**Kick-off: goods robot for the station concourse**

A railway station wants its shops restocked during opening hours, through the crowd. Staff now push trolleys, and passengers don't see them coming. We will build an indoor mobile robot that carries goods, dressed as a small train with a driver figure. It tells people its next move by voice, by a face on a screen and by light on the floor ahead.

**Goods and duty**
- 120 kg in a closed bay that takes a 600 x 400 mm crate, 280 mm high.
- 4 km/h, finding its own way or steered by hand.
- 24 V on board; 4 hours' work, driving half the time.

**The site**
- Smooth, dry floors; knocks from luggage.
- Ramps of 1 in 12 and one of 1 in 8, all under 20 m. It must start on them loaded, and hold with the power off.
- Lift sills of 10 mm, from a standstill.
- Doorways 900 mm wide, signs at 2.3 m, a corridor 2 m wide to turn round in.
- At most 1.8 m long, and under 100 kg empty.

**People**
- It stops before it hits someone standing in its path, and senses touch across its full front.
- An emergency stop within reach on each side.
- A light centred at least 1.7 m up, which survives a 50 N downward tug.
- Navigation looks out from above 1.4 m, over luggage and children.
- One person can push it away when it is dead.

**Business**
Two a year, at a middle price. We are a small builder of special machines with our own machining, welding and assembly. Suppliers nearby offer castings, mouldings, sheet work, forming, printing, profiles, pipe, foam and circuit boards.

---

Axes: x to the robot's left, y to its rear, z up from the floor under the drive axle. Sizes are in mm.

### What the ramps and sills ask

1. **Load cases.** I estimate 76 kg empty, so 196 kg loaded. On 1 in 8 the slope pulls with 196 x 9.81 x 0.124 = 238 N, and rolling adds about 38 N at 2%. On wheels of 130 radius that is 276 x 0.130 / 2 = 18 N m each. Holding still asks 15.5 N m. With all the goods over the axle, a drive wheel carries about 770 N.

2. **Two driven wheels behind, two casters in front.** Steering is by the difference in wheel speed, so the robot turns about its rear axle. Driven wheels in the middle, between two pairs of casters, would turn in less room. But with casters about 457 either side, the middle wheels would hang 457 x 0.124 / 2 = 28 clear at the foot of the 1 in 8 ramp, and would need springs. Four wheels on smooth floors do without.

   The casters are 190 across, for the sills. In a hard stop each carries about 520 N (estimate). With 48 of trail that is 25 N m, or 830 N at each of two 6003 bearings 30 apart.

### A drive that climbs, yet can be pushed

3. **Worm gear, motor lengthwise.** A motor in line with the axle needs 125 for itself and 54 for brake and encoder, 179 a side. Only 145 is free between the centre and each motor plate. A worm turns the drive through a right angle, and the motor lies beside the front battery.

   - Ratio 66 / 3 = 22. The 180 W motor gives 0.54 x 22 x 0.76 = 9.0 N m rated and 1.85 x 22 x 0.76 = 30.9 N m at peak.
   - At a starting friction of 0.15 the gear's efficiency falls to about 0.59. The 1 in 8 start then asks 18 / (22 x 0.59) = 1.4 N m of the motor's 1.85.
   - A lead angle of about 14 degrees lets the wheel turn the worm. A finer single-start worm could lock, and a dead robot would then drag its tyres.
   - The spring brake of 1 N m gives 22 N m at the wheel, above the 15.5 for holding. A hand lever frees it.

4. **Shafts and case.** Peak worm thrust is 30.9 / 0.034 = 909 N, taken by two angular-contact bearings. The tyre's middle plane lies 39 outside the outer axle bearing. Bending there is 770 x 0.039 = 30 N m, or 38 MPa in the 20 mm 42CrMo4 axle. A side grip of 0.4 adds 40 N m, or about 108 MPa at the 16 mm keyed seat, whose fatigue is to be worked out. One milled case serves both sides.

5. **Batteries astride the axle.** 18 kg of battery gives the driven wheels grip. Loaded, full torque on the ramp lifts the nose with 475 N x 0.55 m = 261 N m, against about 275 N m of weight with the goods in mid-bay. That is too close, so two small wheels behind the axle catch the robot at about 10 degrees.

   Forward, about 280 N on the tip of the nose tips the empty robot, and a child weighs that much. Two more such wheels, on legs of the bumper's hangers, catch it at about 9 degrees and clear the foot of the 1 in 8 ramp. With the centre of mass 430 up (estimate), it then takes about 745 x 322 / 571 = 420 N to go right over. The nose is still no seat: a heavier rider goes over, so catch wheels further forward are to be worked out, and the catch is to be tested.

### A low frame and a smooth floor for crates

6. **Welded below, slotted profile above.** The chassis is 30 mm square S235 tube, because it holds bearings and motors in line. Deck, mast and cover frame are aluminium profile, so that lamps, boxes and leads can move on the second robot. An all-welded upper frame would fix every bracket before the first trial load.

7. **Goods bay.** A 3 mm aluminium deck lies on cross rails about 305 apart, with countersunk screws, so crates slide in. The bay is 560 wide, 604 deep and 315 high under the lamp leads. The rear panel is the door, and a bar across it holds the goods. A flush hatch in the deck uncovers the control box.

### Stopping in a crowd

8. **A floor-level scanner, then a feeler.** The mast's scanner cannot see a foot or a low bag close by. A feeler alone fails at full speed: with a grip of 0.4 on the rear wheels alone, which lose load as it brakes, the empty robot slows at about 1.4 m/s², so it needs 1.11² / 2.8 = 0.44 m, plus 0.13 m of response. A safety scanner therefore looks out 83 above the floor, with a field 700 ahead of the nose. Near people the robot creeps at 0.3 m/s, and a sprung wire hoop trips 80 ahead of the nose. A hoop only as wide as its levers, 580, would leave the outer 40 of each corner bare, and the stop buttons beyond it; this one jogs out to 790. A rubber safety edge lies behind it.

   The hoop leads the nose by 108, and at creep the robot stops within 70 on the level. The creep field therefore reaches 200 ahead of the nose, which stops the robot about 20 before the hoop touches anyone. At the foot of the 1 in 8 ramp, up or down, the low scanner sees the floor about 45 ahead of the nose and stops the robot. Someone must then steer it on with the back-off button held. Forward, that button passes over the scanner alone, at 0.1 m/s, and leaves hoop and edge on guard.

9. **Stops.** Both buttons, feeler, edge, scanner and encoders go to one safety relay. It opens two contactors in series and closes the brakes.

### A train, a driver and a light

10. **Flat panels for the cover.** A formed cover needs a mould over a metre long for two covers a year. Seven routed ABS panels bond together, with printed cleats behind the nose's seams and a foam cushion at the tip; an eighth is the door. The figure is printed in PA12, which needs no tooling.

11. **Mast through the figure.** Two 30 mm posts pass through torso, head and cap, and carry the navigation scanner. They are steadied at the cover frame, which leaves 713 free.

12. **Light on a pipe boom.** The lantern hangs 685 ahead of its pole, which keeps the globe just behind the nose. With 240 more it would lead the robot, and only the mast's scanner would guard it. A 50 N tug and its own weight give about 39 N m. The 28 x 0.8 steel pipe has a modulus of 452 mm³, so it sees 86 MPa of 235. Braces stiffen both corners.

### Leads
The drives' power leads stay in the base. Supplies and signals rise through one 50 mm grommet into the control box, and leave forward through another in the deck. The stop leads lie in covered slots under the side rails. The scanner's lead runs in a mast slot, and the lantern's is tied along pole and boom.

### Making two a year
- **Laser-cut, some folded:** brackets, plates, trays, bulkhead, door frame. No dies.
- **Sawn:** tube, profile, pipe; holes and end threads in jigs.
- **Milled or turned:** gear cases, housings, axles, rims, caster stems and hubs.
- **Nylon powder:** figure, shrouds, fenders, cleats; hollow pieces need a way out for powder.
- **Bought:** motors, matched worm sets, brakes, bearings, tyres, batteries, controllers, scanners, screen, projector, joystick, pipe joints.

### Assembly and service
1. Weld the chassis, bore each pair of swivel seats in one pass, then coat it.
2. Fit gearboxes, wheels, casters, batteries, power units and bumper.
3. Bolt on the deck with its control box, then the signal plate, mast and cover frame.
4. Plug the leads in at the control box, close the hatch, hang the door.
5. Lower cover, torso and head over the mast; add scanner, pole and shrouds.

A battery lifts by its strap and leaves to the rear, once the lid and the hold-down strap are off; the rear one goes first.

### Check against the brief

| Target | Verdict |
|---|---|
| 120 kg | Met: under one crate the deck sees about 39 MPa of 240 and sags under 4 mm; with all of it on the uprights, the side tubes see about 50 of 235 |
| Crate 600 x 400 x 280 | Door opening about 538. Depth met only if the tolerances of frame, door and crate stay within the 4 to spare: to be added up, and the load bar slimmed if not |
| 4 km/h | Met: 3,200 rpm / 22 on 260 wheels gives 7.1, held to 4 by the controller |
| 24 V, 4 hours | 24 V met. Hours in doubt: 792 Wh nominal allows at most 198 W on average, or about 158 at a 4-hour rate. Units and brakes take 111, 40 of it the projector, and driving 28 plus losses. Contactors, lantern and losses are to be added up and tested, with larger batteries if they pass 19 W |
| Start and hold on ramps | Met on torque, if the goods are centred ahead of the axle; further back, the nose lifts, so the bay needs a movable stop. Above about 5% the motors exceed their rating, so heating is to be tested. Empty and nose down, 1 in 8 needs a grip of 0.34, to be tested. On its own the robot stops at the foot of the 1 in 8, and must be steered on by hand. This stays open: a scanner that tells ramp from person is to be worked out, or the station asked for a hand there |
| 10 mm sill | Missed when loaded: stopped against the sill with the goods over the axle, each drive wheel bears on an edge 50 ahead of its centre with 770 x 457 / 407 = 865 N. That asks 865 N x 0.050 m = 43 N m, against 1.85 x 22 x 0.59 = 24 from rest, so it must arrive rolling. Motor, worm set and power module must be chosen anew for 43 / (22 x 0.59) = 3.3 N m from rest, with torque capped everywhere but at a sill to keep the nose down. Empty, pushing the casters up needs a grip of about 0.43, and the drive wheels, loaded or empty, need 50 / 120 = 0.42 to follow, both to be tested; at the 0.4 reckoned for braking both fail, and the drive tyres must grip better |
| 900 doorway | Met: 790 over hoop, stop buttons and turned casters |
| Signs at 2.3 m | Met: 2,030 |
| 1.8 m long | Met: 1,463, hoop to door handle |
| 2 m corridor | Met: about 1,585 |
| Under 100 kg | 76 kg estimated; to be weighed |
| Stops before a person | To be tested: 0.57 m empty at a grip of 0.4; at 0.3 it nearly fills the 0.70 m field. Missed nose down: 1 in 8 leaves 1.4 - 9.81 x 0.124 = 0.18 m/s², or about 3.5 m. The casters need spring brakes too, with a hand release; their torque, and leads that bear the turning of the swivels, are to be worked out |
| Touch across the front | Width met: the hoop spans 790, as far out as the stop buttons. Whether a light touch on its outer bends trips a lever is to be tested |
| Stop on each side | Missed in height: both sit 457 up, below the 600 that ISO 13850 recommends, and must move up to the cover's sides |
| Light at 1.7 m, 50 N tug | Height met, 1,880; pipe stress met, joints to be tested |
| View above 1.4 m | Met: scanner from 1,546 up |
| Pushed when dead | Levers fitted; force to be tested |
| Middle price | Not costed; to be priced before release |
| Knocks from luggage | Not shown; panels, hoop and stop boxes are to be tested |
| Voice, face, floor light | Fitted, the light about 0.3 m ahead of the nose; to be tried in a crowd |

One more weakness needs a cure. Nothing looks backward, and the hoop's jogs could hook a leg, so it reverses slowly; it needs a second low scanner at the rear. To be worked out are a place where the anti-tip wheels don't block its view, and a larger safety relay, since all 18 sockets of this one are taken.

The drive and tyres for the sill, the caster brakes, the catch wheels further forward, the higher stop buttons, the bay's stop and the rear scanner are not in the model below yet, and all of them hold up its release.

design.py (build123d, millimetres) builds the pieces and their assembly, and ends with product, the parts list, where each made piece names the folder of its shop programs. Its other words: bodies: what moves as one, the first standing still; joins: how the copies of a body hold; joints: a tree, each at 0 in the pose drawn; couples: gears, screws, belts and cables; rolls: how it runs on the floor; cables: drawn only; order: each copy with the way it comes from, and how far; show: about six seconds of the product at work; along: threaded on before the wire is fixed; carries: the load of its use; yearly: how many are made in a year; spec: the ratings, loads, sizes and flows of such a product; drives: what moves each axis; tools: tool points with their payload. Part 1 of 6:

FILE: design.py
"""Station goods carrier: a rear-drive cart under a train-nose cover, with a driver figure, a scanner mast and a lantern.

x is the robot's left, y its rear, z up; the origin lies on the floor under the drive axle."""

import math

from build123d import *


SIDES = (1, -1)  # left, right
UP, DOWN, LEFT, RIGHT, REAR, FRONT = (0, 0, 1), (0, 0, -1), (1, 0, 0), (-1, 0, 0), (0, 1, 0), (0, -1, 0)
ON_BASE = (Align.CENTER, Align.CENTER, Align.MIN)
CLEAR = {3: 3.4, 4: 4.5, 5: 5.5, 6: 6.6, 8: 9}  # clearance holes, ISO 273 medium
PITCH = {3: 0.5, 4: 0.7, 5: 0.8, 6: 1, 8: 1.25, 12: 1.75}
PILOT = {2.9: 2.3, 3.5: 2.8, 4.2: 3.3}  # holes for tapping screws in nylon
WALL = 3  # printed shells

# Slotted aluminium profiles: side, slot, lip, cavity, depth at which it narrows, floor depth, core, its thread, corner radius
SERIES = {30: (30, 8.2, 2.1, 16.5, 5, 9, 6.8, 8, 2), 20: (20, 6.2, 1.6, 11, 3.6, 6.1, 4.2, 5, 1.5)}
LIP = {side: sizes[2] for side, sizes in SERIES.items()}
SLOT_DEPTH = SERIES[30][5]
CORE_TAP = {30: 24, 20: 14}  # depth of the thread in a core
KEY_HOLE = {30: 6, 20: 4}  # lets the hexagon key reach a screw whose head sits in the slot
CELLS = (-15, 15)  # cores and side slots of a 30 x 60 profile

# Drive wheels
WHEEL_D, TYRE_W, WHEEL_X = 260, 70, 257
AXLE_Z = WHEEL_D / 2
RIM_D, BEAD_D, RIM_BORE, RIM_FLANGE = 190, 170, 154, 4
RIM_Z0, HUB_Z0, WEB_Z0, HUB_Z1, RIM_Z1 = 83, 104, 127, 126, 135  # along the axle, from the gear case's back
HUB_D, HUB_RECESS, SPOKES, SPOKE_W, WINDOW_R0, WINDOW_R1, WINDOW_CORNER = 44, 36, 5, 30, 40, 70, 7
RING_PCD = 162

# Worm gearbox, 22 to 1, packed with grease; at a lead angle of 14 degrees it starts on a ramp and runs backward, so the cart can be pushed
CENTRES, TEETH, STARTS, WORM_D, WORM_LENGTH, BACKLASH, PRESSURE_ANGLE = 40, 66, 3, 12, 30, 0.15, 20  # a matched set of ground worm and throated wheel
RATIO, GEAR_D = TEETH / STARTS, 2 * CENTRES - WORM_D
MODULE, FLANK = GEAR_D / TEETH, math.tan(math.radians(PRESSURE_ANGLE))  # along the worm's axis
TOOTH_PITCH, LEAD, WORM_LIFT = math.pi * MODULE, STARTS * math.pi * MODULE, 3.5  # the worm goes in lifted clear of the wheel
CASE_X, CASE_T, CASE_HALF, CASE_TOP, CASE_BOTTOM = 150, 56, 54, 76, -46
MID = CASE_T / 2  # plane of the worm
CAVITY_D, CAVITY_FLOOR, SPIGOT_D, SPIGOT_H, RELIEF_D = 72, 16, 40, 3, 36
CASE_STEP = (50, 12)  # both faces step back beside the worm: from this height, so deep
FEET = [(-34, -32), (34, -32), (-38, 16), (38, 16)]
HOUSING_D, HOUSING_PCD, HOUSING_T, HOUSING_END = 92, 81, 6, 85
O_RING, O_GROOVE_D, O_GROOVE_Z, O_GROOVE_W = (69, 1.5), 69.7, 52, 2  # it seals on the housing's spigot, so that the flange seats metal to metal
INNER_BEARING_Z, OUTER_BEARING_Z, SEAL_Z = 4, 62, 75
GEAR_Z0, GEAR_Z1, GEAR_W, GEAR_BORE, GEAR_HUB, GEAR_OUTSIDE = 18, 40, 10, 22, 36, 70.8
GEAR_KEY, WHEEL_KEY = (6, 20, 3.5, 2.8), (5, 20, 3, 2.3)  # DIN 6885 A: width, length, depth in shaft, depth in hub
WHEEL_SEAT, AXLE_END = 16, 145
WORM_SEAT, WORM_NECK, WORM_COLLAR, WORM_END, TANG, TANG_SLOT, TANG_LENGTH = 27, 13, (15.5, 3), 60, 4, 4.06, 8
TIE_R, WORM_CAP_T, WORM_CAP_W, PILOT_H = 28, 6, 36, 3
FENDER_SCREW_X, FENDER_SCREW_Z = 18, 35
B6004, B7200, B6003, B608 = (20, 42, 12), (10, 30, 9), (17, 35, 10), (8, 22, 7)  # bore, outside, width; the worm's 7200 B stand face to face
TIGHT, LEAD_IN = 0.01, 0.5  # M7 seats of outer rings, and the chamfer at their mouths
THRUST_RING, HUB_RING = (22, 16.1, 1.5), (28, 20.1, GEAR_Z0 - CAVITY_FLOOR)  # DIN 988: behind the rim's hub, and between the worm wheel and its inner bearing
# Shim packs to DIN 988 are chosen on assembly: the axle's inner one puts the wheel within 0.05 of the worm's plane, the others set the end play
SHIM_T, END_PLAY = 0.5, 0.05
AXLE_SHIM, WORM_SHIM = (B6004[1] - 0.2, 30, SHIM_T), (B7200[1] - 0.2, 22, SHIM_T)
SEAT_FLOOR, HOUSING_SHOULDER = INNER_BEARING_Z - SHIM_T, OUTER_BEARING_Z + B6004[2] + END_PLAY + SHIM_T
WORM_BORE, WORM_PILOT = B7200[1] + 0.01, B7200[1] - 0.1  # H6: the worm's outer rings slide up to their spacers
CAP_PILOT, WORM_SPACER = PILOT_H - SHIM_T - END_PLAY, (B7200[1] - 0.2, 24, CASE_HALF - PILOT_H - WORM_SEAT - B7200[2])

# Motor, brake and encoder, along the worm from the axle forward
MOTOR_D, MOTOR_END, MOTOR_GLAND = 76, 179, 122
BRAKE_D, BRAKE_L, BRAKE_PCD, LEVER_AT = 56, 29, 48, (0, 23, 18)
ENCODER_D, ENCODER_L, ENCODER_SCREW = 30, 16, 18
BRAKE_CAP_L, BRAKE_CAP_SCREW = 54, 33
MOTOR_NM, MOTOR_PEAK_NM, WORM_EFFICIENCY = 0.54, 1.85, 0.76  # peak at the power module's 30 A

# Chassis
TUBE, TUBE_WALL, BEAM_WALL, TUBE_R, TUBE_X, TUBE_Z = 30, 1.5, 2, 3, 130, 230
TUBE_LOW, TUBE_TOP = TUBE_Z - TUBE / 2, TUBE_Z + TUBE / 2
REAR_TUBE_HALF, POST_CAP_T, WEB_T, WEB_LOW, WEB_BAR = 205, 8, 2, -40, 16
MOTOR_PLATE_T, MOTOR_PLATE_HALF, MOTOR_PLATE_LOW, MOTOR_PLATE_HIGH = 5, 50, -44, 110
POWER_PLATE_Y, POWER_PLATE_L, POWER_PLATE_T, POWER_PLATE_Z = -280, 240, 1.5, 220
TAB_T, TAB_HALF, TAB_SCREW_X = 3, 110, 90
# The anti-tip wheels catch the cart at 10 degrees, and clear a 30 mm step and the foot of a 9 degree ramp
TIP_ARM_T, TIP_ARM_FOOT, TIP_ARM_EYE, TIP_WHEEL_Y, TIP_WHEEL_CLEAR, TIP_WHEEL = 4, 70, 14, 215, 38, (60, 12.2, 20)
TIP_WHEEL_Z, TIP_SLEEVE, M8_WASHER = TIP_WHEEL_CLEAR + TIP_WHEEL[0] / 2, TIP_WHEEL[2] + 1, (16, 8.4, 1.6)
CATCH_Y, CATCH_Z = -610, 54  # two more wheels, on the bumper's hangers, catch it at 9 degrees when the nose is pressed down, and clear the foot of a 1 in 8 ramp

# Casters
CASTER_X, CASTER_Y, TRAIL, SWIVEL, CASTER_D, CASTER_W = 252, -505, 48, 25, 190, 48
FORK_TOP, CROWN_T, FORK_T, FORK_HALF, FORK_FRONT, FORK_BACK, FORK_EYE = 200, 6, 4, 31, -24, 30, 16
COLLAR_D, COLLAR_H, HEAD_TUBE_D, HEAD_TUBE_L, UPPER_BEARING_Z, STEM_L = 22, 4, 40, 56, 30, 68
HEAD_TUBE_Z = FORK_TOP + COLLAR_H
# Both swivel bearings sit in one bore: the upper one carries the load on its shoulder, and a circlip to DIN 472 keeps it in
HEAD_SHOULDER, CIRCLIP_GROOVE, CIRCLIP = UPPER_BEARING_Z + B6003[2], (37, 1.6), (1.5, 3.4, 5.4, 6.8, 2.5)  # the clip's thickness, back, lugs, gap and eyes
CASTER_HUB_D, CASTER_HUB_W, CASTER_WEB, CASTER_DISH = 140, 40, 5, (17, 65)
CASTER_RIB = (150, 10)  # diameter and width of the rib that holds the tyre sideways

# Batteries, BCI group U1, one each side of the axle web, so that the driven and braked wheels carry them
BATTERY, BATTERY_Y, TERMINAL = (195, 130, 155), 72, (75, 42)
TERMINAL_H, CARRY_STRAP = 7, (150, 20, -38)  # lifted by its strap, a battery leaves to the rear, between the rear tube and the deck
TRAY_T, TRAY_R, TRAY_PLAY, TRAY_DEPTH, TRAY_LIP, TRAY_SCREW_Y, STRAP_W, STRAP_T = 2, 2, 1.5, 140, 25, 48, 25, 3
PAD, PAD_FITTED = (100, 25, 6), 4  # soft foam under each strap, squeezed by a third
TRAY_PAD, TRAY_PAD_Z = (100, 15, 2), 13  # foam round the batteries, squeezed by a quarter
STRAP_RISE = BATTERY[2] - TRAY_DEPTH + PAD_FITTED
TRAY_HALF = BATTERY[0] / 2 + TRAY_PLAY
RIVET_NUT, RIVET_THREAD = (7, 10, 10, 1), 6  # body, its length when set, head, its thickness
RIVET_TOP = TUBE_TOP + RIVET_NUT[3]
TRAY_Z = RIVET_TOP - TRAY_DEPTH
STRAP_YS = [-BATTERY_Y, BATTERY_Y]
TRAY_SCREWS = [(s * TUBE_X, k * (TRAY_SCREW_Y - BATTERY_Y)) for k in SIDES for s in SIDES]

# Shrouds and fenders
SHROUD_W, SHROUD_FRONT, SHROUD_REAR, SHROUD_Z0, SHROUD_Z1 = 330, -569, 156, 219, 315
SHROUD_R, SHROUD_EDGE, SHROUD_TAPER, SHROUD_WALL = 45, 24, 7, 2
FRONT_SEAM, LID_SEAM, SHROUD_SPACER = -423, -150, (8, 55, 16)  # hexagon, length and stud of a spacer
SHROUDS = {  # ends, x and ys of the hand screws, foot of their spacers; the lid's spacers also hold straps and trays
    "front": ((SHROUD_FRONT - 1, FRONT_SEAM), 90, [CASTER_Y], RIVET_TOP),
    "middle": ((FRONT_SEAM, LID_SEAM), TUBE_X, [-380, -200], RIVET_TOP),
    "rear": ((LID_SEAM, SHROUD_REAR + 1), TUBE_X, STRAP_YS, RIVET_TOP + TRAY_T + STRAP_T),
}
NAME_FIELD, NAME_FIELD_Z = (116, 32, 1), 260  # a raised field on the front shroud
TRUNK_Y, TRUNK_D = -375, 50  # cable way from the base to the control box
FENDER_R, FENDER_X0, FENDER_X1 = 146, 53, 140

# Deck
DECK_X, DECK_Z, DECK_FRONT, DECK_REAR, DECK_CORNER, DECK_T = 290, 457, -580, 190, 45, 3
DECK_LOW, DECK_HIGH = DECK_Z - 30, DECK_Z + 30
DECK_TOP = DECK_HIGH + DECK_T
POST_Y, MIDDLE_Y, UPRIGHT_Y, UPRIGHT_X = -440, -130, 175, 185
CROSS_YS = (POST_Y, MIDDLE_Y, UPRIGHT_Y)
DECK_BOLTS, UPRIGHTS = [(s * TUBE_X, POST_Y) for s in SIDES], [(s * UPRIGHT_X, UPRIGHT_Y) for s in SIDES]
# The deck's screws are countersunk, so that crates slide over them
DECK_SCREWS = [(s * 230, y) for y in (DECK_FRONT + 15, MIDDLE_Y, UPRIGHT_Y) for s in SIDES] + [(s * 40, y) for y in (MIDDLE_Y, UPRIGHT_Y) for s in SIDES]
HATCH_HALF, HATCH_FRONT, HATCH_REAR, HATCH_GAP = 150, POST_Y + 20, MIDDLE_Y + 9, 0.5  # a flush hatch over the control box
HATCH_LIP_HALF, HOOK_HOLE = 112, (130, 6)  # its lip rests on the front cross rail, between the deck bolts; a hook lifts it by either hole
TONGUE_HALF, TONGUE_FRONT = 60, MIDDLE_Y - 9  # plate and hatch interlock on the middle rail, so that both are screwed to it
HATCH_SCREWS = [(s * 100, MIDDLE_Y) for s in SIDES]
SUNK_HOLE, SUNK_HEAD, DECK_WINDOWS = 5, 9, [(250, 100), (120, -195)]  # for M4 to ISO 10642; width and place of the vents under the signal electronics
DECK_HOLE, DECK_HOLE_D, CORNER_GRIP, CORNER_RECESS, DECK_SLEEVE = (-90, -502), 50, 8, 15, 10.5

# Bumper
RAIL_Y, RAIL_Z, RAIL_HALF, DROP = -550, 203, 135, 70
BAR_Y, BAR_HALF, ARM_T, ARM_SCREW_X, POST_BRACKET = -770, 300, 3, 65, (42, 30)
ARM_HALF, ARM_DEEP, ARM_REAR, ARM_WINDOWS = 85, 30, -450, [(100, 90, -700), (100, 50, -495)]  # the arm is a channel between two hangers
HANGER_T, HANGER_BOLT_YS, HANGER_BOLT_DROP = 3, (-540, -465), 18
BAR_Z = RAIL_Z - DROP
STEP_HALF, STEP_REAR, STEP_T, STEP_SCREW_X = 228, -718, 2, 190
EDGE_H, EDGE_DEPTH = 24, 18
BUMPER_LEAD, TUBE_TIE_Y = 3.5, -470
SWITCH_Y, SWITCH_Z, SWITCH_LEAN, FEELER_TRAVEL = -745, 170, 22, 29  # the levers lean forward, and swing back until the hoop meets the nose
SWITCH_BODY, SWITCH_NECK, SWITCH_HOLES, SWITCH_PLATE_T = (20, 30, 63), 14, (-24, -66), 3
STICK, HOOP_WIRE, HOOP_LEG, HOOP_RISE = 76, 3, 50, 6
HOOP_HALF, HOOP_FLANK, HOOP_FLANK_ANGLE = 393.5, 170, 45  # the hoop jogs out to the cart's full width; an arc at each side leads into the bow, which stands 108 ahead of the nose
HOOP_R = BAR_HALF - SWITCH_BODY[0] / 2
HOOP_JOG = (HOOP_HALF - HOOP_R) / 2
HOOP_BOW = HOOP_FLANK - (HOOP_FLANK - HOOP_HALF) / math.cos(math.radians(HOOP_FLANK_ANGLE))
# A safety scanner hangs under the arm and looks out below the bar, 83 above the floor
GUARD, GUARD_Y, GUARD_SCREW_X, GUARD_WINDOW = (160, 56, 43), -652, 65, (3, 19)

# Control box and bought electrics: length between the ears, width, height
BOX_HALF, BOX_T, BOX_R, BOX_DEPTH, BOX_FLANGE_HALF, BOX_SCREW_X, BOX_OUTLET = 150, 1.5, 1.5, 62, 108, 85, (DECK_HOLE[0], 39, 38, 28)
BOX_SPAN = MIDDLE_Y - POST_Y
BOX_Y, BOX_LENGTH, BOX_Z = POST_Y + BOX_SPAN / 2, BOX_SPAN - 36, DECK_LOW - BOX_DEPTH
CHARGER_AT = (-BOX_HALF, -106, 21)  # in the right wall
INLET_Y, INLET_D, HOLDER_EYE = 115, 12, 7  # grommets for the stop leads; a cable holder's eye stands off its profile
INLET_Z, STOP_LEAD_X, LAMP_LEAD_X, SLOT_COVER_YS = BOX_DEPTH - HOLDER_EYE, 262, -260, (-440, -260)
EAR, EAR_T, SOCKET_H, CLINCH_HOLE = 7, 2, 6, 5.4
UNITS = {  # size, place and turn of each copy on its plate, sockets on its top
    "Power module": ((160, 95, 38), [(0, 45, 0)], 9),
    "Breaker": ((80, 40, 30), [(-55, -38, 0)], 6),
    "Contactor": ((54, 40, 36), [(62, -38, 0), (62, -88, 0)], 3),
    "Brake relay": ((70, 30, 28), [(-60, -88, 0)], 5),
    "Navigation computer": ((110, 120, 45), [(-80, 58, 90)], 4),
    "Safety relay": ((115, 45, 45), [(70, -30, 0)], 18),
    "Main converter": ((80, 45, 24), [(-85, -50, 0)], 6),
    "Signal converter": ((80, 50, 24), [(-100, 0, 90)], 4),
    "Signal computer": ((88, 66, 30), [(0, 0, 90)], 5),
    "Amplifier": ((60, 45, 20), [(100, 0, 90)], 3),
}
BOARD, BOARD_T, BOARD_AT, BOARD_HOLES, STANDOFF = (120, 100), 1.6, (72, 68), (110, 90), 12
STANDOFF_D = {3: 4.2, 4: 7.1}  # self-clinching standoffs and their holes
PLUGS = {  # on the interface board: place and pins
    "supply": (-40, -38, 2), "left encoder": (-18, -38, 4), "right encoder": (6, -38, 4), "drive link": (30, -38, 3),
    "computer link": (-38, 38, 3), "stack light": (-16, 38, 4), "left indicator": (4, 38, 2), "right indicator": (20, 38, 2), "lantern": (36, 38, 2),
}
SIGNAL_PLATE, SIGNAL_AT, SIGNAL_HOLES = (320, 124, 2), (100, -490), [(s * 148, y) for s in SIDES for y in (-45, 25)]

# Stop buttons and other panel units, 22.3 hole of IEC 60947-5-1
STOP_Y, STOP_BOX, STOP_FLANGE, STOP_SCREW, PANEL_HOLE = -440, (60, 58, 50), (88, 4), 37, 22.3
STOP_RIM, STOP_RIB, STOP_PANEL = (1.5, 9), (11, 3, 22), (40, 26, 0.8)  # the box's rim round the button, the ribs on its flange, the sunk field above and below
BARREL_L, STOP_DEPTH, MAIN_SWITCH_DEPTH, RESET_DEPTH, CHARGER_DEPTH = 16, 47, 45, 52, 24  # behind the panel's front
# Key switch, reset and back-off button sit high in the right side panel, where the operator stands clear of the wheels and sees the nose
CONTROL_YS, CONTROL_Z, PANEL_FLATS = (-630, -680, -730), 785, 20.1

# Mast and scanner
MAST_X, MAST_Y, MAST_TOP = 75, DECK_FRONT - 15, 1540
SCANNER_Y, SCANNER_D, SCANNER_H, SCANNER_SCREW_X = -676, 103, 72, 30
PLATE_T, PLATE_FRONT, GUSSET, GUSSET_HOLE, GUSSET_T = 6, -730, 28, 18, 4
HOOD_HALF, HOOD_WING, HOOD_BACK, HOOD_R, HOOD_LOW, HOOD_UNDER, HOOD_TOP = 92, -32, 62, 40, 14, 78, 90
VISOR_HALF, VISOR_REAR_HALF, VISOR_FRONT, VISOR_CORNER, HOOD_FOOT = 120, 98, -66, 30, (45, 52)

# Cover
COVER_HALF, COVER_FRONT, COVER_REAR, COVER_LOW, COVER_TOP, PANEL_T = 303, -930, 240, 488, 840, 3
NOSE, TIP_HALF, TIP_T = 120, 126, 6
TIP_Y, TIP_TOP = COVER_FRONT - NOSE, COVER_TOP - NOSE  # the brow slopes 45 degrees
CUSHION_EDGE, CUSHION_ROWS = 3, [(0, 27), (46, 27), (92, 26), (138, 23), (184, 15), (208, 9), (232, 2)]  # height, bulge
CLEAT_LEG, CLEAT_LENGTHS = 22, {"side": 290, "brow": 160, "hip": 150, "tip": 190, "crest": 190}
OPENING = [(42, -908), (42, -840), (97, -840), (97, -730)]
LAMP_Y, LAMP_Z = -862, 529
FRAME_X, FRAME_FRONT, FRAME_REAR = DECK_X, -900, COVER_REAR - PANEL_T
FRAME_LOW, FRAME_HIGH = DECK_TOP + 10, COVER_TOP - PANEL_T - 10
FRAME_POST_YS, PANEL_SCREW_ZS = (FRAME_FRONT + 10, -400, FRAME_REAR - 10), (575, 732)
STEADY_Y, SADDLE_YS, PROJECTOR_BAR_Y = DECK_FRONT + 10, (-100, 90), -780
POLE_Y, SADDLE_PAD = -240, 4.2
POLE_BAR_YS = (POLE_Y, *SADDLE_YS)  # bars under the pole's foot
FRAME_SCREW_YS, TOP_SCREW_YS = (-480, 120), (-860, -300, 200)
# The goods bay's front wall bears on the middle posts, and keeps the load off the signal electronics
BULKHEAD_Y, BULKHEAD_T, BULKHEAD_FLANGE, BULKHEAD_ZS = FRAME_POST_YS[1] + 10, 1.2, 25, (DECK_TOP + 5, FRAME_HIGH + 8)
BULKHEAD_SCREWS = [(s * FRAME_X, z) for s in SIDES for z in (535, 655, 790)]
LAMP_LEAD_Z, LAMP_GROMMET_D = FRAME_HIGH - 10 - HOLDER_EYE, 16

# The rear panel is the loading door: two hinges on the right post, and a quarter-turn handle whose cam reaches behind the left one
HINGE_X, HINGE_R, HINGE_H, HINGE_LEAF, HINGE_PITCH, HINGE_ZS, DOOR_OPEN = 10.5 - FRAME_X, 4.5, 44, 22, 28, (555, 770), 120
HINGE_Y, HINGE_T, DOOR_SCREW_X = COVER_REAR + HINGE_R, 4, HINGE_X + 15
LATCH_X, LATCH_Z, LATCH_SQUARE, CAM = 254, 640, 8, (45, 18, 3)
LATCH_GRIP = PANEL_T + 20  # door and post
# Inside the door, a flanged frame carries hinges and latch, and a load bar across it holds the goods back
DOOR_FRAME_HALF, DOOR_FRAME_ZS, DOOR_FRAME_T, DOOR_FLANGE = FRAME_X - 14, (DECK_TOP + 4, FRAME_HIGH + 3), 2, 19
DOOR_BORDERS = (28, 56, 24)  # at the hinges, at the latch, above and below
LOAD_BAR_HALF, LOAD_BAR_Z = DOOR_FRAME_HALF - 6, 600
LOAD_BAR_SCREWS = [(x, LOAD_BAR_Z) for x in (-258, 232, 256)]
SKIN_SCREWS = [(x, z + k * 14) for z, k in zip(DOOR_FRAME_ZS, SIDES) for x in (0, 256)]

# Joystick and projector
STICK_Y, POD_Z, POD_PIVOT, POD_SCREW_YS, POD_BRACKET_T, POD_BRACKET_DROP = -865, 812, 66, (0, 40), 3, 29
FRONT_BAR_Z = POD_Z - POD_BRACKET_T - 10  # the bar between the front posts carries the tip of the joystick's bracket
PROJECTOR, PROJECTOR_AT, PROJECTOR_TILT, YOKE_T, YOKE_SCREW_X = (110, 100, 45), (-55, 51), 45, 2, 35
PROJECTOR_SCREWS = [((s * PROJECTOR[0] / 2, 0, k * 7), (s, 0, 0)) for s in SIDES for k in SIDES]  # two a side hold its tilt

# Figure
FIGURE_Y = -600
TORSO_ROWS = [(0, 330, 230, 75), (40, 329, 229, 75), (80, 314, 217, 68), (120, 276, 192, 50), (160, 242, 168, 30)]  # height, width, depth, corner
TORSO_H, TORSO_FLANGE, TORSO_FLANGE_T, TORSO_SCREW_X = 207, (376, 256, 88), 4, 177
SCOOP_LOW, SCOOP_HIGH, CHEST_HALF, SHOULDER_Y, FLANK_X, FLANK_BACK = 72, 152, 56, -50, 112, 48
CHEST_AT, CHEST_LEAN, CHEST, CHEST_SCREWS, SPEAKER_PITCH, SPEAKER_BOSS = (0, -97, 116), 17, (92, 76), (72, 62), 42, 5
SHOULDER, ARM_SCREW, SHOULDER_WALL = (86, SHOULDER_Y, 110), 12, 8
SKIRT_HOLE = (95, 16, 5)  # x, height and diameter of the two holes low in the torso's front
ARM_ROWS = [(0, 0, 0, 44), (50, 15, 5, 52), (112, 28, 12, 55), (175, 30, 16, 47), (225, 30, 19, 37), (262, 30, 20, 35)]  # reach, out, up, diameter
HAND_AT, HAND_D, THUMB_D = (30, -275, 20), 52, 20
NECK_SCREW_Z, NECK_SCREW_X, NECK_SCREW_Y, NECK_DEPTH = 183, 51, 30, 34
HEAD_W, HEAD_H, HEAD_FRONT, HEAD_BACK, HEAD_R, BEZEL_T = 290, 177, -120, 84, 8, 20
WINDOW, MONITOR, MONITOR_EARS, MONITOR_SINK, BEZEL_SCREWS = (212, 142), (228, 156, 12), (244, 100), 8, (274, 161)
BEZEL_HOLE, BEZEL_RECESS = 4, 6.6  # the bezel's M3 screws have room for the uneven shrinkage of two printed pieces
CAP_Y, CAP_BAND, CAP_CROWN, CAP_H, CAP_SCREW_Y = -10, (256, 176, 72), (284, 190, 80), 54, 45
PEAK, PEAK_REACH = (170, 96, 4), 8  # the oval of the cap's peak, and how far it stands over the face
HEAD_SCREW_X, HEAD_SCREW_IN, HEAD_TAB = 106, 6, (12, 6)  # two screws on top hold the bezel to tabs of the head

# Stack light
STACK_Y, STACK_D, STACK_STEM, STACK_LOW, TIER_H, STACK_SCREW_X = 170, 38, 17, 168, 37, 21

# Pole and lantern
PIPE_D, PIPE_WALL, JOINT_D, JOINT_GAP, JOINT_BOLT, SOCKET_END, BRACE_SOCKET = 28, 0.8, 35, 30, 24, 64, (45, 95)
FOOT_Z, BOOM_Z, FOOT_HALF, FOOT_REAR, BOOM_REAR = COVER_TOP + JOINT_D / 2, 1880, 212, 125, 160
LOWER_BRACE, UPPER_BRACE, SADDLE_SCREW_X = 260, 295, 27  # a brace's leg along pole and foot or boom
LANTERN_Y, LANTERN_D, GLOBE_WALL, GLOBE_NECK, NECK_END = -925, 300, 1.5, 90, 160  # the globe ends just behind the nose
LANTERN_LEAD, POLE_TIE, JOINT_TIE, BOOM_TIES, TIE_TAIL = 3.5, 1280, 1576, (-590,), 168
HOLDER_IN, LED_BOARD_D, LED_SCREW_X, LED_LEAD_Y, LEAD_HOLE = 62, 70, 26, -27, (-32, 145)

# Lathe sizes: the start, then each diameter with the place where it ends
CENTRE_HOLE = 2.5  # depth of a 60 degree centre
AXLE_STEPS = (INNER_BEARING_Z, (20.01, GEAR_Z0 + 0.2), (GEAR_BORE + 0.03, GEAR_Z1), (26, OUTER_BEARING_Z), (20.01, SEAL_Z - 1), (19.96, HUB_Z0 - THRUST_RING[2]),
              (WHEEL_SEAT - 0.03, HUB_Z1 - 0.5), (9.4, HUB_Z1 + 2.5), (12, AXLE_END))
WORM_STEPS = (-WORM_SEAT - B7200[2], (B7200[0] + 0.01, -WORM_SEAT), (WORM_COLLAR[0], WORM_COLLAR[1] - WORM_SEAT), (WORM_NECK, -WORM_LENGTH / 2), (WORM_D - 3 * MODULE, WORM_LENGTH / 2),
              (WORM_NECK, WORM_SEAT - WORM_COLLAR[1]), (WORM_COLLAR[0], WORM_SEAT), (B7200[0] + 0.01, WORM_SEAT + B7200[2]), (B7200[0] - 0.1, WORM_END))
GEAR_STEPS = (GEAR_Z0, (GEAR_HUB, MID - GEAR_W / 2), (GEAR_OUTSIDE, MID + GEAR_W / 2), (GEAR_HUB, GEAR_Z1))
GEAR_BORES = (GEAR_Z0, (GEAR_BORE, GEAR_Z1))
HOUSING_STEPS = (CASE_T - 6, (CAVITY_D - 0.05, CASE_T), (HOUSING_D, CASE_T + HOUSING_T), (54, HOUSING_END))
HOUSING_BORES = (CASE_T - 6, (B6004[1] - TIGHT, HOUSING_SHOULDER), (35, SEAL_Z + 7), (26, HOUSING_END))
RIM_STEPS = (RIM_Z0, (BEAD_D, RIM_Z1 - RIM_FLANGE), (RIM_D, RIM_Z1))
RIM_BORES = (RIM_Z0, (RIM_BORE, HUB_Z0), (WHEEL_SEAT, HUB_Z1), (HUB_RECESS, RIM_Z1))
HEAD_TUBE_STEPS = (0, (HEAD_TUBE_D, HEAD_TUBE_L))
HEAD_TUBE_BORES = (0, (B6003[1] - TIGHT, HEAD_SHOULDER), (30, HEAD_SHOULDER + 5), (B6003[1], HEAD_TUBE_L))
STEM_STEPS = (0, (B6003[0], CROWN_T), (COLLAR_D, CROWN_T + COLLAR_H), (B6003[0] - 0.02, 48.5), (9.4, 51.5), (12, STEM_L))
CASTER_HUB_STEPS = (-CASTER_HUB_W / 2, (CASTER_HUB_D, -CASTER_RIB[1] / 2), (CASTER_RIB[0], CASTER_RIB[1] / 2), (CASTER_HUB_D, CASTER_HUB_W / 2))
CASTER_HUB_BORES = (-CASTER_HUB_W / 2, (B608[1] - TIGHT, B608[2] - CASTER_HUB_W / 2), (17, CASTER_HUB_W / 2 - B608[2]), (B608[1] - TIGHT, CASTER_HUB_W / 2))
SPACER_D, SPACER_BORE, INNER_SPACER, SIDE_SPACER = 12, 8.2, CASTER_HUB_W - 2 * B608[2], FORK_HALF - CASTER_HUB_W / 2
SWIVEL_SPACER, SWIVEL_WASHER = (22, 17.5, UPPER_BEARING_Z - B6003[2]), (20, 13, 2)

# Sawn profiles: series, cells, length, tapped ends, cross holes (along the length, way, off the middle, diameter, depth if blind)
SIDE_RAIL_Y = DECK_FRONT + DECK_CORNER
CROSS_HALF, FRONT_HALF = DECK_X - 15, DECK_X + 15 - DECK_CORNER
PROFILES = {
    "deck side rail": (30, 2, DECK_REAR - SIDE_RAIL_Y, (0,), [(y - SIDE_RAIL_Y, "X", c, KEY_HOLE[30]) for y in CROSS_YS for c in CELLS]),
    "deck cross rail": (30, 2, 2 * CROSS_HALF, (0, 1), [(CROSS_HALF + x, "Y", 0, d) for places, d in ((DECK_BOLTS, DECK_SLEEVE), (UPRIGHTS, KEY_HOLE[30])) for x, _ in places]),
    "deck front rail": (30, 2, 2 * FRONT_HALF, (0, 1), []),
    "upright": (30, 1, DECK_LOW - TUBE_TOP, (0, 1), []),
    "mast post": (30, 1, MAST_TOP - DECK_LOW, (1,), [(30 + c, "Y", 0, CLEAR[6]) for c in CELLS]
                  + [(FRAME_HIGH - DECK_LOW, "Y", 0, *size) for size in ((CLEAR[5],), (9, 3))]),  # the steady bolt's head sinks through the lips
    "bumper rail": (30, 1, 2 * RAIL_HALF, (), [(RAIL_HALF + c, "Y", 0, KEY_HOLE[30]) for c in CELLS]),
    "bumper post": (30, 2, DROP, (0, 1), []),
    "bumper bar": (30, 1, 2 * BAR_HALF, (0, 1), []),
    "lower frame rail": (20, 1, FRAME_REAR - FRAME_FRONT, (), [(y - FRAME_FRONT, "Y", 0, KEY_HOLE[20]) for y in FRAME_POST_YS]
                         + [(y - FRAME_FRONT, "Y", 0, CLEAR[5]) for y in FRAME_SCREW_YS] + [(PROJECTOR_BAR_Y - FRAME_FRONT, "X", 0, KEY_HOLE[20])]),
    "upper frame rail": (20, 1, FRAME_REAR - FRAME_FRONT, (), [(y - FRAME_FRONT, "Y", 0, KEY_HOLE[20]) for y in FRAME_POST_YS]
                         + [(y - FRAME_FRONT, "X", 0, KEY_HOLE[20]) for y in (STEADY_Y, *POLE_BAR_YS)]),
    "frame post": (20, 1, FRAME_HIGH - FRAME_LOW - 20, (0, 1), [(FRONT_BAR_Z - FRAME_LOW - 10, "X", 0, KEY_HOLE[20])]),
    "frame bar": (20, 1, 2 * FRAME_X - 20, (0, 1), []),
    "load bar": (20, 1, 2 * LOAD_BAR_HALF, (), []),
}
# Sawn chassis tubes: length, holes in the top wall (along the length, diameter, diameter in the bottom wall), wall
SIDE_TUBE_Y = CASTER_Y + TUBE / 2
COPE_HALF = CASTER_X - math.sqrt((HEAD_TUBE_D / 2) ** 2 - (TUBE / 2) ** 2)
TUBES = {
    "side tube": (UPRIGHT_Y - TUBE / 2 - SIDE_TUBE_Y, [(y - SIDE_TUBE_Y, RIVET_NUT[0], 0) for y in (*SHROUDS["middle"][2], *STRAP_YS, *[y for _, y in TRAY_SCREWS[::2]])], TUBE_WALL),
    "caster beam": (2 * COPE_HALF, [(COPE_HALF + s * SHROUDS["front"][1], RIVET_NUT[0], 0) for s in SIDES], BEAM_WALL),
    "rear tube": (2 * REAR_TUBE_HALF, [(REAR_TUBE_HALF + s * UPRIGHT_X, CLEAR[8], 16) for s in SIDES], TUBE_WALL),
    "deck post": (DECK_LOW - POST_CAP_T - TUBE_TOP, [(25, 4, 4)], TUBE_WALL),  # the hole vents it for welding
}
BOOM_FRONT = LANTERN_Y + NECK_END - HOLDER_IN + 8
PIPES = {
    "pole": BOOM_Z - FOOT_Z - 2 * JOINT_GAP, "boom": BOOM_REAR - BOOM_FRONT, "cross foot": 2 * FOOT_HALF, "rear foot": FOOT_REAR - POLE_Y - JOINT_GAP,
    "lower brace": LOWER_BRACE * math.sqrt(2) - 2 * BRACE_SOCKET[0], "upper brace": UPPER_BRACE * math.sqrt(2) - 2 * BRACE_SOCKET[0],
}


# ---------------------------------------------------------------- features that many pieces share

def seat(at, z=UP, x=None):
    """A place whose z and x axes point the given ways."""
    return Location(Plane(origin=at, x_dir=x, z_dir=z))


def polar(radius, count, start=0):
    return [(radius * math.cos(math.radians(start + k * 360 / count)), radius * math.sin(math.radians(start + k * 360 / count))) for k in range(count)]


def grid(across, along):
    return [(i * across / 2, j * along / 2) for i in SIDES for j in SIDES]


def boss(at, way, d, length, mode=Mode.ADD):
    with Locations(seat(at, way)):
        Cylinder(d / 2, length, align=ON_BASE, mode=mode)


def hole(at, way, d, depth):
    boss(at, way, d, depth, Mode.SUBTRACT)


def tapped(at, way, d, depth):
    """A blind thread, with its tap drill 3 pitches deeper."""
    hole(at, way, d, depth)
    hole(at, way, d - PITCH[d], depth + 3 * PITCH[d])


def centre_hole(z, way):
    with Locations(seat((0, 0, z), way)):
        Cone(CENTRE_HOLE * math.tan(math.radians(30)), 0, CENTRE_HOLE, align=ON_BASE, mode=Mode.SUBTRACT)


def block(x0, x1, y0, y1, z0, z1, mode=Mode.ADD):
    with Locations(((x0 + x1) / 2, (y0 + y1) / 2, (z0 + z1) / 2)):
        Box(abs(x1 - x0), abs(y1 - y0), abs(z1 - z0), mode=mode)


def polygon(points, plane=Plane.XY, radius=0):
    with BuildSketch(plane) as sketch:
        with BuildLine():
            Polyline(*points, close=True)
        make_face()
        if radius:
            fillet(sketch.vertices(), radius)
    return sketch.sketch


def rounded(width, depth, radius, plane=Plane.XY, at=(0, 0)):
    with BuildSketch(plane) as sketch:
        with Locations(at):
            RectangleRounded(width, depth, radius)
    return sketch.sketch


def mirrored(half):
    """An outline that is symmetric about x = 0, from its right half."""
    return [*half, *[(-x, y) for x, y in reversed(half)]]


def contour(steps, inside=False, edge=0.5):
    """(diameter, z) along a turned surface, with a chamfer on each corner that stands out."""
    sign, z0, points = -1 if inside else 1, steps[0], []
    for k, (d, z1) in enumerate(steps[1:], 1):
        drops = [k + way in (0, len(steps)) or sign * (d - steps[k + way][0]) > 2.5 * edge for way in (-1, 1)]
        points += [(d - 2 * sign * edge, z0), (d, z0 + edge)] if drops[0] else [(d, z0)]
        points += [(d, z1 - edge), (d - 2 * sign * edge, z1)] if drops[1] else [(d, z1)]
        z0 = z1
    return points


def half_section(steps, bores=None, edge=0.5):
    outside = contour(steps, edge=edge)
    inside = contour(bores, True, edge) if bores else [(0, outside[0][1]), (0, outside[-1][1])]
    return polygon([(d / 2, z) for d, z in outside + inside[::-1]], Plane.XZ)


def folded(points, thickness, radius, plane):
    """The section of a bent sheet whose middle runs through the points; radius is the inner one."""
    with BuildSketch(plane) as sketch:
        with BuildLine():
            FilletPolyline(*points, radius=radius + thickness / 2)
        trace(line_width=thickness)
    return sketch.sketch


def profile_outlines(series, cells):
    """Slots and voids of a slotted profile as polygons, and the middles of its cores."""
    side, slot, lip, cavity, straight, floor = SERIES[series][:6]
    cores = [(0, (k - (cells - 1) / 2) * side) for k in range(cells)]
    groove = mirrored([(slot / 2, 0), (slot / 2, lip), (cavity / 2, lip), (cavity / 2, straight), (cavity / 2 - floor + straight, floor)])
    slots = [[(u, s * (cells * side / 2 - v)) for u, v in groove] for s in SIDES]
    slots += [[(s * (side / 2 - v), y + u) for u, v in groove] for s in SIDES for _, y in cores]
    voids = [mirrored([(3.5, -9.4), (8.4, -4.5), (13, -4.5), (13, 4.5), (8.4, 4.5), (3.5, 9.4)])] if cells == 2 else []
    corners = grid(side - 6.8, cells * side - 6.8) if series == 30 else []
    return slots, voids, [(at, SERIES[series][6]) for at in cores] + [(at, 3.8) for at in corners]


def profile_section(series, cells):
    slots, voids, rounds = profile_outlines(series, cells)
    with BuildSketch() as section:
        RectangleRounded(series, cells * series, SERIES[series][8])
        for outline in slots + voids:
            add(polygon(outline), mode=Mode.SUBTRACT)
        for at, d in rounds:
            with Locations(at):
                Circle(d / 2, mode=Mode.SUBTRACT)
    return section.sketch


def cross_holes(name):
    """Mouth, way, diameter and depth of each hole across a profile."""
    series, cells, _, _, holes = PROFILES[name]
    return [((-series / 2, off, z), LEFT, d, *(blind or [series])) if way == "X" else ((off, -cells * series / 2, z), REAR, d, *(blind or [cells * series]))
            for z, way, off, d, *blind in holes]


def slotted(name):
    """A length of slotted profile along z."""
    series, cells, length, ends, _ = PROFILES[name]
    with BuildPart() as rail:
        extrude(profile_section(series, cells), length)
        for end in ends:
            for at, _ in profile_outlines(series, cells)[2][:cells]:
                hole((*at, end * length), DOWN if end else UP, SERIES[series][7], CORE_TAP[series])
        for at, way, d, depth in cross_holes(name):
            hole(at, way, d, depth)
    return rail.part


def square_tube(name):
    """A length of 30 x 30 tube along z, with its top wall at +y."""
    length, holes, wall = TUBES[name]
    with BuildPart() as tube:
        with BuildSketch():
            RectangleRounded(TUBE, TUBE, TUBE_R)
            RectangleRounded(TUBE - 2 * wall, TUBE - 2 * wall, TUBE_R - wall, mode=Mode.SUBTRACT)
        extrude(amount=length)
        for z, top, bottom in holes:
            hole((0, 0, z), REAR, top, TUBE)
            if bottom:
                hole((0, 0, z), FRONT, bottom, TUBE)
    return tube.part


def sleeve(d, bore, length):
    with BuildPart() as piece:
        Cylinder(d / 2, length, align=ON_BASE)
        Hole(bore / 2)
    return piece.part


def plate(outline, thickness, holes):
    """A flat piece on z = 0 with round holes (x, y, diameter)."""
    with BuildPart() as piece:
        extrude(outline, thickness, dir=UP)
        for x, y, d in holes:
            hole((x, y, 0), UP, d, thickness)
    return piece.part


# ---------------------------------------------------------------- chassis

def make_side_tube():
    return square_tube("side tube")


def make_rear_tube():
    return square_tube("rear tube")


def make_deck_post():
    return square_tube("deck post")


def make_caster_beam():
    with BuildPart() as beam:
        add(square_tube("caster beam"))
        for s in SIDES:  # coped for the head tubes
            hole((0, TUBE / 2, COPE_HALF + s * CASTER_X), FRONT, HEAD_TUBE_D, TUBE)
    return beam.part


def make_post_cap():
    return plate(rounded(TUBE, TUBE, TUBE_R), POST_CAP_T, [(0, 0, 8)])


def make_head_tube():
    with BuildPart() as tube:
        revolve(half_section(HEAD_TUBE_STEPS, HEAD_TUBE_BORES), Axis.Z)
        hole((0, 0, UPPER_BEARING_Z), DOWN, *CIRCLIP_GROOVE)
    return tube.part


def make_motor_plate():
    outline = polygon(mirrored([(MOTOR_PLATE_HALF, MOTOR_PLATE_LOW), (MOTOR_PLATE_HALF, MOTOR_PLATE_HIGH)]), radius=6)
    return plate(outline, MOTOR_PLATE_T, [(0, 0, SPIGOT_D + 0.3), (0, 56, 40), *[(x, y, CLEAR[6]) for x, y in FEET]])


def make_axle_web():
    """A truss between the motor plates, which takes the moment of the overhung wheels; y is up from the axle."""
    half, high = CASE_X - MOTOR_PLATE_T, TUBE_LOW - AXLE_Z
    with BuildSketch() as outline:
        add(polygon(mirrored([(half, WEB_LOW), (half, high)])))
        add(polygon([(-105, WEB_LOW + WEB_BAR), (105, WEB_LOW + WEB_BAR), (0, high - 22)], radius=6), mode=Mode.SUBTRACT)
        for s in SIDES:
            add(polygon([(s * (half - WEB_BAR), -22), (s * (half - WEB_BAR), high - WEB_BAR), (s * 20, high - WEB_BAR)], radius=6), mode=Mode.SUBTRACT)
    return plate(outline.sketch, WEB_T, [])


def unit_ears(*names):
    """Where the screws of these bought units stand on their plate."""
    places = [(Location((x, y), turn) * Pos(s * (UNITS[n][0][0] / 2 + EAR), 0)).position for n in names for x, y, turn in UNITS[n][1] for s in SIDES]
    return [(p.X, p.Y) for p in places]


def unit_vents(*names):
    """An opening for air under each of these bought units."""
    with BuildSketch() as vents:
        for (length, width, _), places, _ in (UNITS[name] for name in names):
            with Locations(*[Location((x, y), turn) for x, y, turn in places]):
                RectangleRounded(length - 16, width - 12, 6)
    return vents.sketch


POWER_UNITS, BOX_UNITS, SIGNAL_UNITS = list(UNITS)[:4], list(UNITS)[4:7], list(UNITS)[7:]


def make_power_plate():
    with BuildSketch() as outline:
        RectangleRounded(2 * TUBE_X - TUBE, POWER_PLATE_L, 3)
        add(unit_vents(*POWER_UNITS), mode=Mode.SUBTRACT)
    return plate(outline.sketch, POWER_PLATE_T, [(x, y, CLEAR[4]) for x, y in unit_ears(*POWER_UNITS)])


def make_bumper_tab():
    depth = CASTER_Y - TUBE / 2 - RAIL_Y
    outline = polygon(mirrored([(TAB_HALF, -15), (TAB_HALF, depth)]), radius=2)
    return plate(outline, TAB_T, [(s * TAB_SCREW_X, 0, CLEAR[6]) for s in SIDES])


def make_bumper_hanger():
    """Notched round the caster beam; x points to the rear and y up."""
    front, back, low = CASTER_Y - TUBE / 2, CASTER_Y + TUBE / 2, BAR_Z - 15 - ARM_DEEP
    toe, heel = HANGER_BOLT_YS[0] - 15, HANGER_BOLT_YS[1] + 15
    with BuildSketch() as outline:
        add(polygon([(toe, low), (heel, low), (heel, low + ARM_DEEP), (back + 14, TUBE_TOP - 4), (back, TUBE_TOP - 4), (back, TUBE_LOW), (front - 2, TUBE_LOW), (toe, low + ARM_DEEP)]))
        leg = [(CATCH_Y - 18, CATCH_Z - 14), (CATCH_Y + 18, CATCH_Z - 14), (toe + 15, low + 5), (toe + 15, low + 24), (CATCH_Y - 18, low + 24)]
        add(polygon(leg, radius=6))  # for the catch wheel
        add(polygon([(toe + 20, low + ARM_DEEP), (heel - 18, low + ARM_DEEP), (CASTER_Y + 8, TUBE_LOW - 10)], radius=8), mode=Mode.SUBTRACT)
    return plate(outline.sketch, HANGER_T, [(CATCH_Y, CATCH_Z, M8_WASHER[1]), *[(y, BAR_Z - 15 - HANGER_BOLT_DROP, CLEAR[8]) for y in HANGER_BOLT_YS]])


def make_tip_arm():
    """It hangs under the side and rear tubes; x points to the rear and y up."""
    rear = UPRIGHT_Y + TUBE / 2
    with BuildSketch() as outline:
        with BuildLine():
            foot = Line((rear - TIP_ARM_FOOT, TUBE_LOW), (rear, TUBE_LOW))
            eye = CenterArc((TIP_WHEEL_Y, TIP_WHEEL_Z), TIP_ARM_EYE, 210, 165)
            Line(foot @ 0, eye @ 0)
            Line(foot @ 1, eye @ 1)
        make_face()
        add(polygon([(rear - TIP_ARM_FOOT + 24, TUBE_LOW - 14), (rear - 9, TUBE_LOW - 14), (TIP_WHEEL_Y - 6, TIP_WHEEL_Z + 22)], radius=4), mode=Mode.SUBTRACT)
    return plate(outline.sketch, TIP_ARM_T, [(TIP_WHEEL_Y, TIP_WHEEL_Z, M8_WASHER[1])])


def make_tip_sleeve():
    return sleeve(SPACER_D, SPACER_BORE, TIP_SLEEVE)


def make_battery_tray():
    """It hangs between the side tubes; the axle web is at +y."""
    half, high, end, mid = TRAY_HALF + TRAY_T / 2, TRAY_DEPTH + TRAY_T / 2, BATTERY[1] / 2 + TRAY_PLAY - TRAY_R, TRAY_T / 2
    lip = end + TRAY_R + mid
    with BuildPart() as tray:
        hat = [(TUBE_X + 14, high), (half, high), (half, mid)]
        extrude(folded(mirrored(hat), TRAY_T, TRAY_R, Plane.XZ), end, both=True)
        extrude(folded([(-lip, TRAY_LIP), (-lip, mid), (lip, mid), (lip, TRAY_LIP)], TRAY_T, TRAY_R, Plane.YZ), TRAY_HALF - 12, both=True)
        for s in SIDES:
            for y in (0, TRAY_SCREW_Y):
                hole((s * TUBE_X, y, TRAY_DEPTH), UP, CLEAR[5] + 0.5, TRAY_T)
            hole((s * 50, 0, 0), UP, 64, TRAY_T)  # drain
        hole((-TUBE_X, 0, TRAY_DEPTH / 2), LEFT, 90, 2 * TUBE_X)  # air round the battery
    return tray.part


def make_battery_strap():
    mid = STRAP_T / 2
    hat = [(TUBE_X + 13, mid), (TRAY_HALF + 4, mid), (TRAY_HALF + 4, STRAP_RISE + mid)]
    with BuildPart() as strap:
        extrude(folded(mirrored(hat), STRAP_T, STRAP_T, Plane.XZ), STRAP_W / 2, both=True)
        for s in SIDES:
            hole((s * TUBE_X, 0, 0), UP, CLEAR[5], STRAP_T)
    return strap.part


# ---------------------------------------------------------------- gearbox: z along the axle, outward; y up

def case_outline():
    with BuildSketch() as outline:
        add(polygon(mirrored([(HOUSING_D / 2, CASE_BOTTOM), (CASE_HALF, 0), (CASE_HALF, CASE_TOP)])))
        fillet(outline.vertices().group_by(Axis.Y)[0], 14)
        fillet(outline.vertices().group_by(Axis.Y)[-1], 2)
    return outline.sketch


HOUSING_SCREWS = polar(HOUSING_PCD / 2, 4, 45)
CASE_THREADS = {  # mouth, way, thread, depth
    "feet": [((x, y, 0), UP, 6, 13) for x, y in FEET],
    "housing": [((x, y, CASE_T), DOWN, 5, 11) for x, y in HOUSING_SCREWS],
    "ends": [((s * CASE_HALF, CENTRES + k * TIE_R, MID), (-s, 0, 0), 5, 14) for s in SIDES for k in SIDES],
    "top": [((s * FENDER_SCREW_X, CASE_TOP, FENDER_SCREW_Z), FRONT, 4, 11) for s in SIDES],
}
CASE_BORES = [(CAVITY_D, CAVITY_FLOOR), (B6004[1] - TIGHT, SEAT_FLOOR), (RELIEF_D, INNER_BEARING_Z - 2)]  # diameter, floor
CASE_MOUTHS = [((0, 0, CASE_T), DOWN, CAVITY_D), ((0, 0, CAVITY_FLOOR), DOWN, B6004[1] - TIGHT),
               *[((s * CASE_HALF, CENTRES, MID), (-s, 0, 0), WORM_BORE) for s in SIDES]]


def make_gear_case():
    """The same case serves both sides: either end takes the motor or the worm cap."""
    with BuildPart() as case:
        extrude(case_outline(), CASE_T, dir=UP)
        boss((0, 0, 0), DOWN, SPIGOT_D, SPIGOT_H)
        for z in (0, CASE_T - CASE_STEP[1]):
            block(-CASE_HALF, CASE_HALF, CASE_STEP[0], CASE_TOP, z, z + CASE_STEP[1], Mode.SUBTRACT)
        hole((-CASE_HALF, CENTRES, MID), LEFT, WORM_BORE, 2 * CASE_HALF)
        for d, floor in CASE_BORES:
            hole((0, 0, floor), UP, d, CASE_T)
        for at, way, d in CASE_MOUTHS:
            with Locations(seat(at, way)):
                Cone(d / 2 + LEAD_IN, d / 2, LEAD_IN, align=ON_BASE, mode=Mode.SUBTRACT)
        for group in CASE_THREADS.values():
            for thread in group:
                tapped(*thread)
    return case.part

def make_axle_housing():
    with BuildPart() as housing:
        revolve(half_section(HOUSING_STEPS, HOUSING_BORES), Axis.Z)
        with Locations((0, 0, O_GROOVE_Z)):
            add(sleeve(HOUSING_D, O_GROOVE_D, O_GROOVE_W), mode=Mode.SUBTRACT)
        with Locations(*HOUSING_SCREWS):
            Cylinder(CLEAR[5] / 2, HOUSING_END, align=ON_BASE, mode=Mode.SUBTRACT)
    return housing.part


AXLE_KEYWAYS = [(GEAR_KEY, GEAR_BORE, (GEAR_Z0 + GEAR_Z1) / 2 + 0.25), (WHEEL_KEY, WHEEL_SEAT, (HUB_Z0 + HUB_Z1) / 2 - 0.25)]  # key, seat, middle


def make_axle():
    with BuildPart() as axle:
        revolve(half_section(AXLE_STEPS), Axis.Z)
        centre_hole(INNER_BEARING_Z, UP)
        centre_hole(AXLE_END, DOWN)
        for (width, length, depth, _), d, z in AXLE_KEYWAYS:
            with BuildSketch(Plane.YZ.offset(d / 2 - depth)):
                with Locations((0, z)):
                    SlotOverall(length, width, rotation=90)
            extrude(amount=depth + 0.1, mode=Mode.SUBTRACT)
    return axle.part


def worm_cap_outline():
    with BuildSketch() as outline:
        SlotOverall(2 * TIE_R + 16, WORM_CAP_W, rotation=90)
    return outline.sketch


def make_worm_cap():
    with BuildPart() as cap:
        extrude(worm_cap_outline(), -WORM_CAP_T)
        boss((0, 0, 0), UP, WORM_PILOT, CAP_PILOT)  # takes the thrust of the outer ring, through its spacer
        for k in SIDES:
            hole((0, k * TIE_R, 0), DOWN, CLEAR[5], WORM_CAP_T)
    return cap.part


def make_worm_spacer():
    return sleeve(*WORM_SPACER)


def make_brake_cap():
    with BuildPart() as cap:
        Cylinder(MOTOR_D / 2, BRAKE_CAP_L, align=ON_BASE)
        fillet(cap.edges().group_by(Axis.Z)[-1], 1)
        hole((0, 0, 0), UP, MOTOR_D - 4, BRAKE_CAP_L - WALL)
        for s in SIDES:
            boss((s * BRAKE_CAP_SCREW, 0, 0), UP, 8, BRAKE_CAP_L - 1)
            hole((s * BRAKE_CAP_SCREW, 0, 0), UP, CLEAR[4], BRAKE_CAP_L)
        block(-4, 4, 0, MOTOR_D, 0, LEVER_AT[2] + 8, Mode.SUBTRACT)  # freewheel lever
        block(-13, 5, -MOTOR_D, 0, 0, BRAKE_L + 15, Mode.SUBTRACT)  # leads of brake and encoder
    return cap.part


def spoke_windows():
    with BuildSketch() as windows:
        Circle(WINDOW_R1)
        Circle(WINDOW_R0, mode=Mode.SUBTRACT)
        with PolarLocations(WINDOW_R1 / 2 + 1, SPOKES):
            Rectangle(WINDOW_R1, SPOKE_W, mode=Mode.SUBTRACT)
        fillet(windows.vertices(), WINDOW_CORNER)
    return windows.sketch


RING_SCREWS = polar(RING_PCD / 2, SPOKES)


def make_rim():
    with BuildPart() as rim:
        revolve(half_section(RIM_STEPS, RIM_BORES), Axis.Z)
        with Locations((0, 0, HUB_Z0)):
            add(sleeve(RIM_BORE, HUB_D, WEB_Z0 - HUB_Z0), mode=Mode.SUBTRACT)
        extrude(spoke_windows(), RIM_Z1, dir=UP, mode=Mode.SUBTRACT)
        block(0, WHEEL_SEAT / 2 + WHEEL_KEY[3], -WHEEL_KEY[0] / 2, WHEEL_KEY[0] / 2, HUB_Z0, HUB_Z1, Mode.SUBTRACT)
        for x, y in RING_SCREWS:
            tapped((x, y, RIM_Z0), UP, 4, 10)
    return rim.part


def make_rim_ring():
    with BuildSketch() as outline:
        Circle(RIM_D / 2)
    return plate(outline.sketch, RIM_FLANGE, [(0, 0, RIM_BORE - 4), *[(x, y, CLEAR[4]) for x, y in RING_SCREWS]])
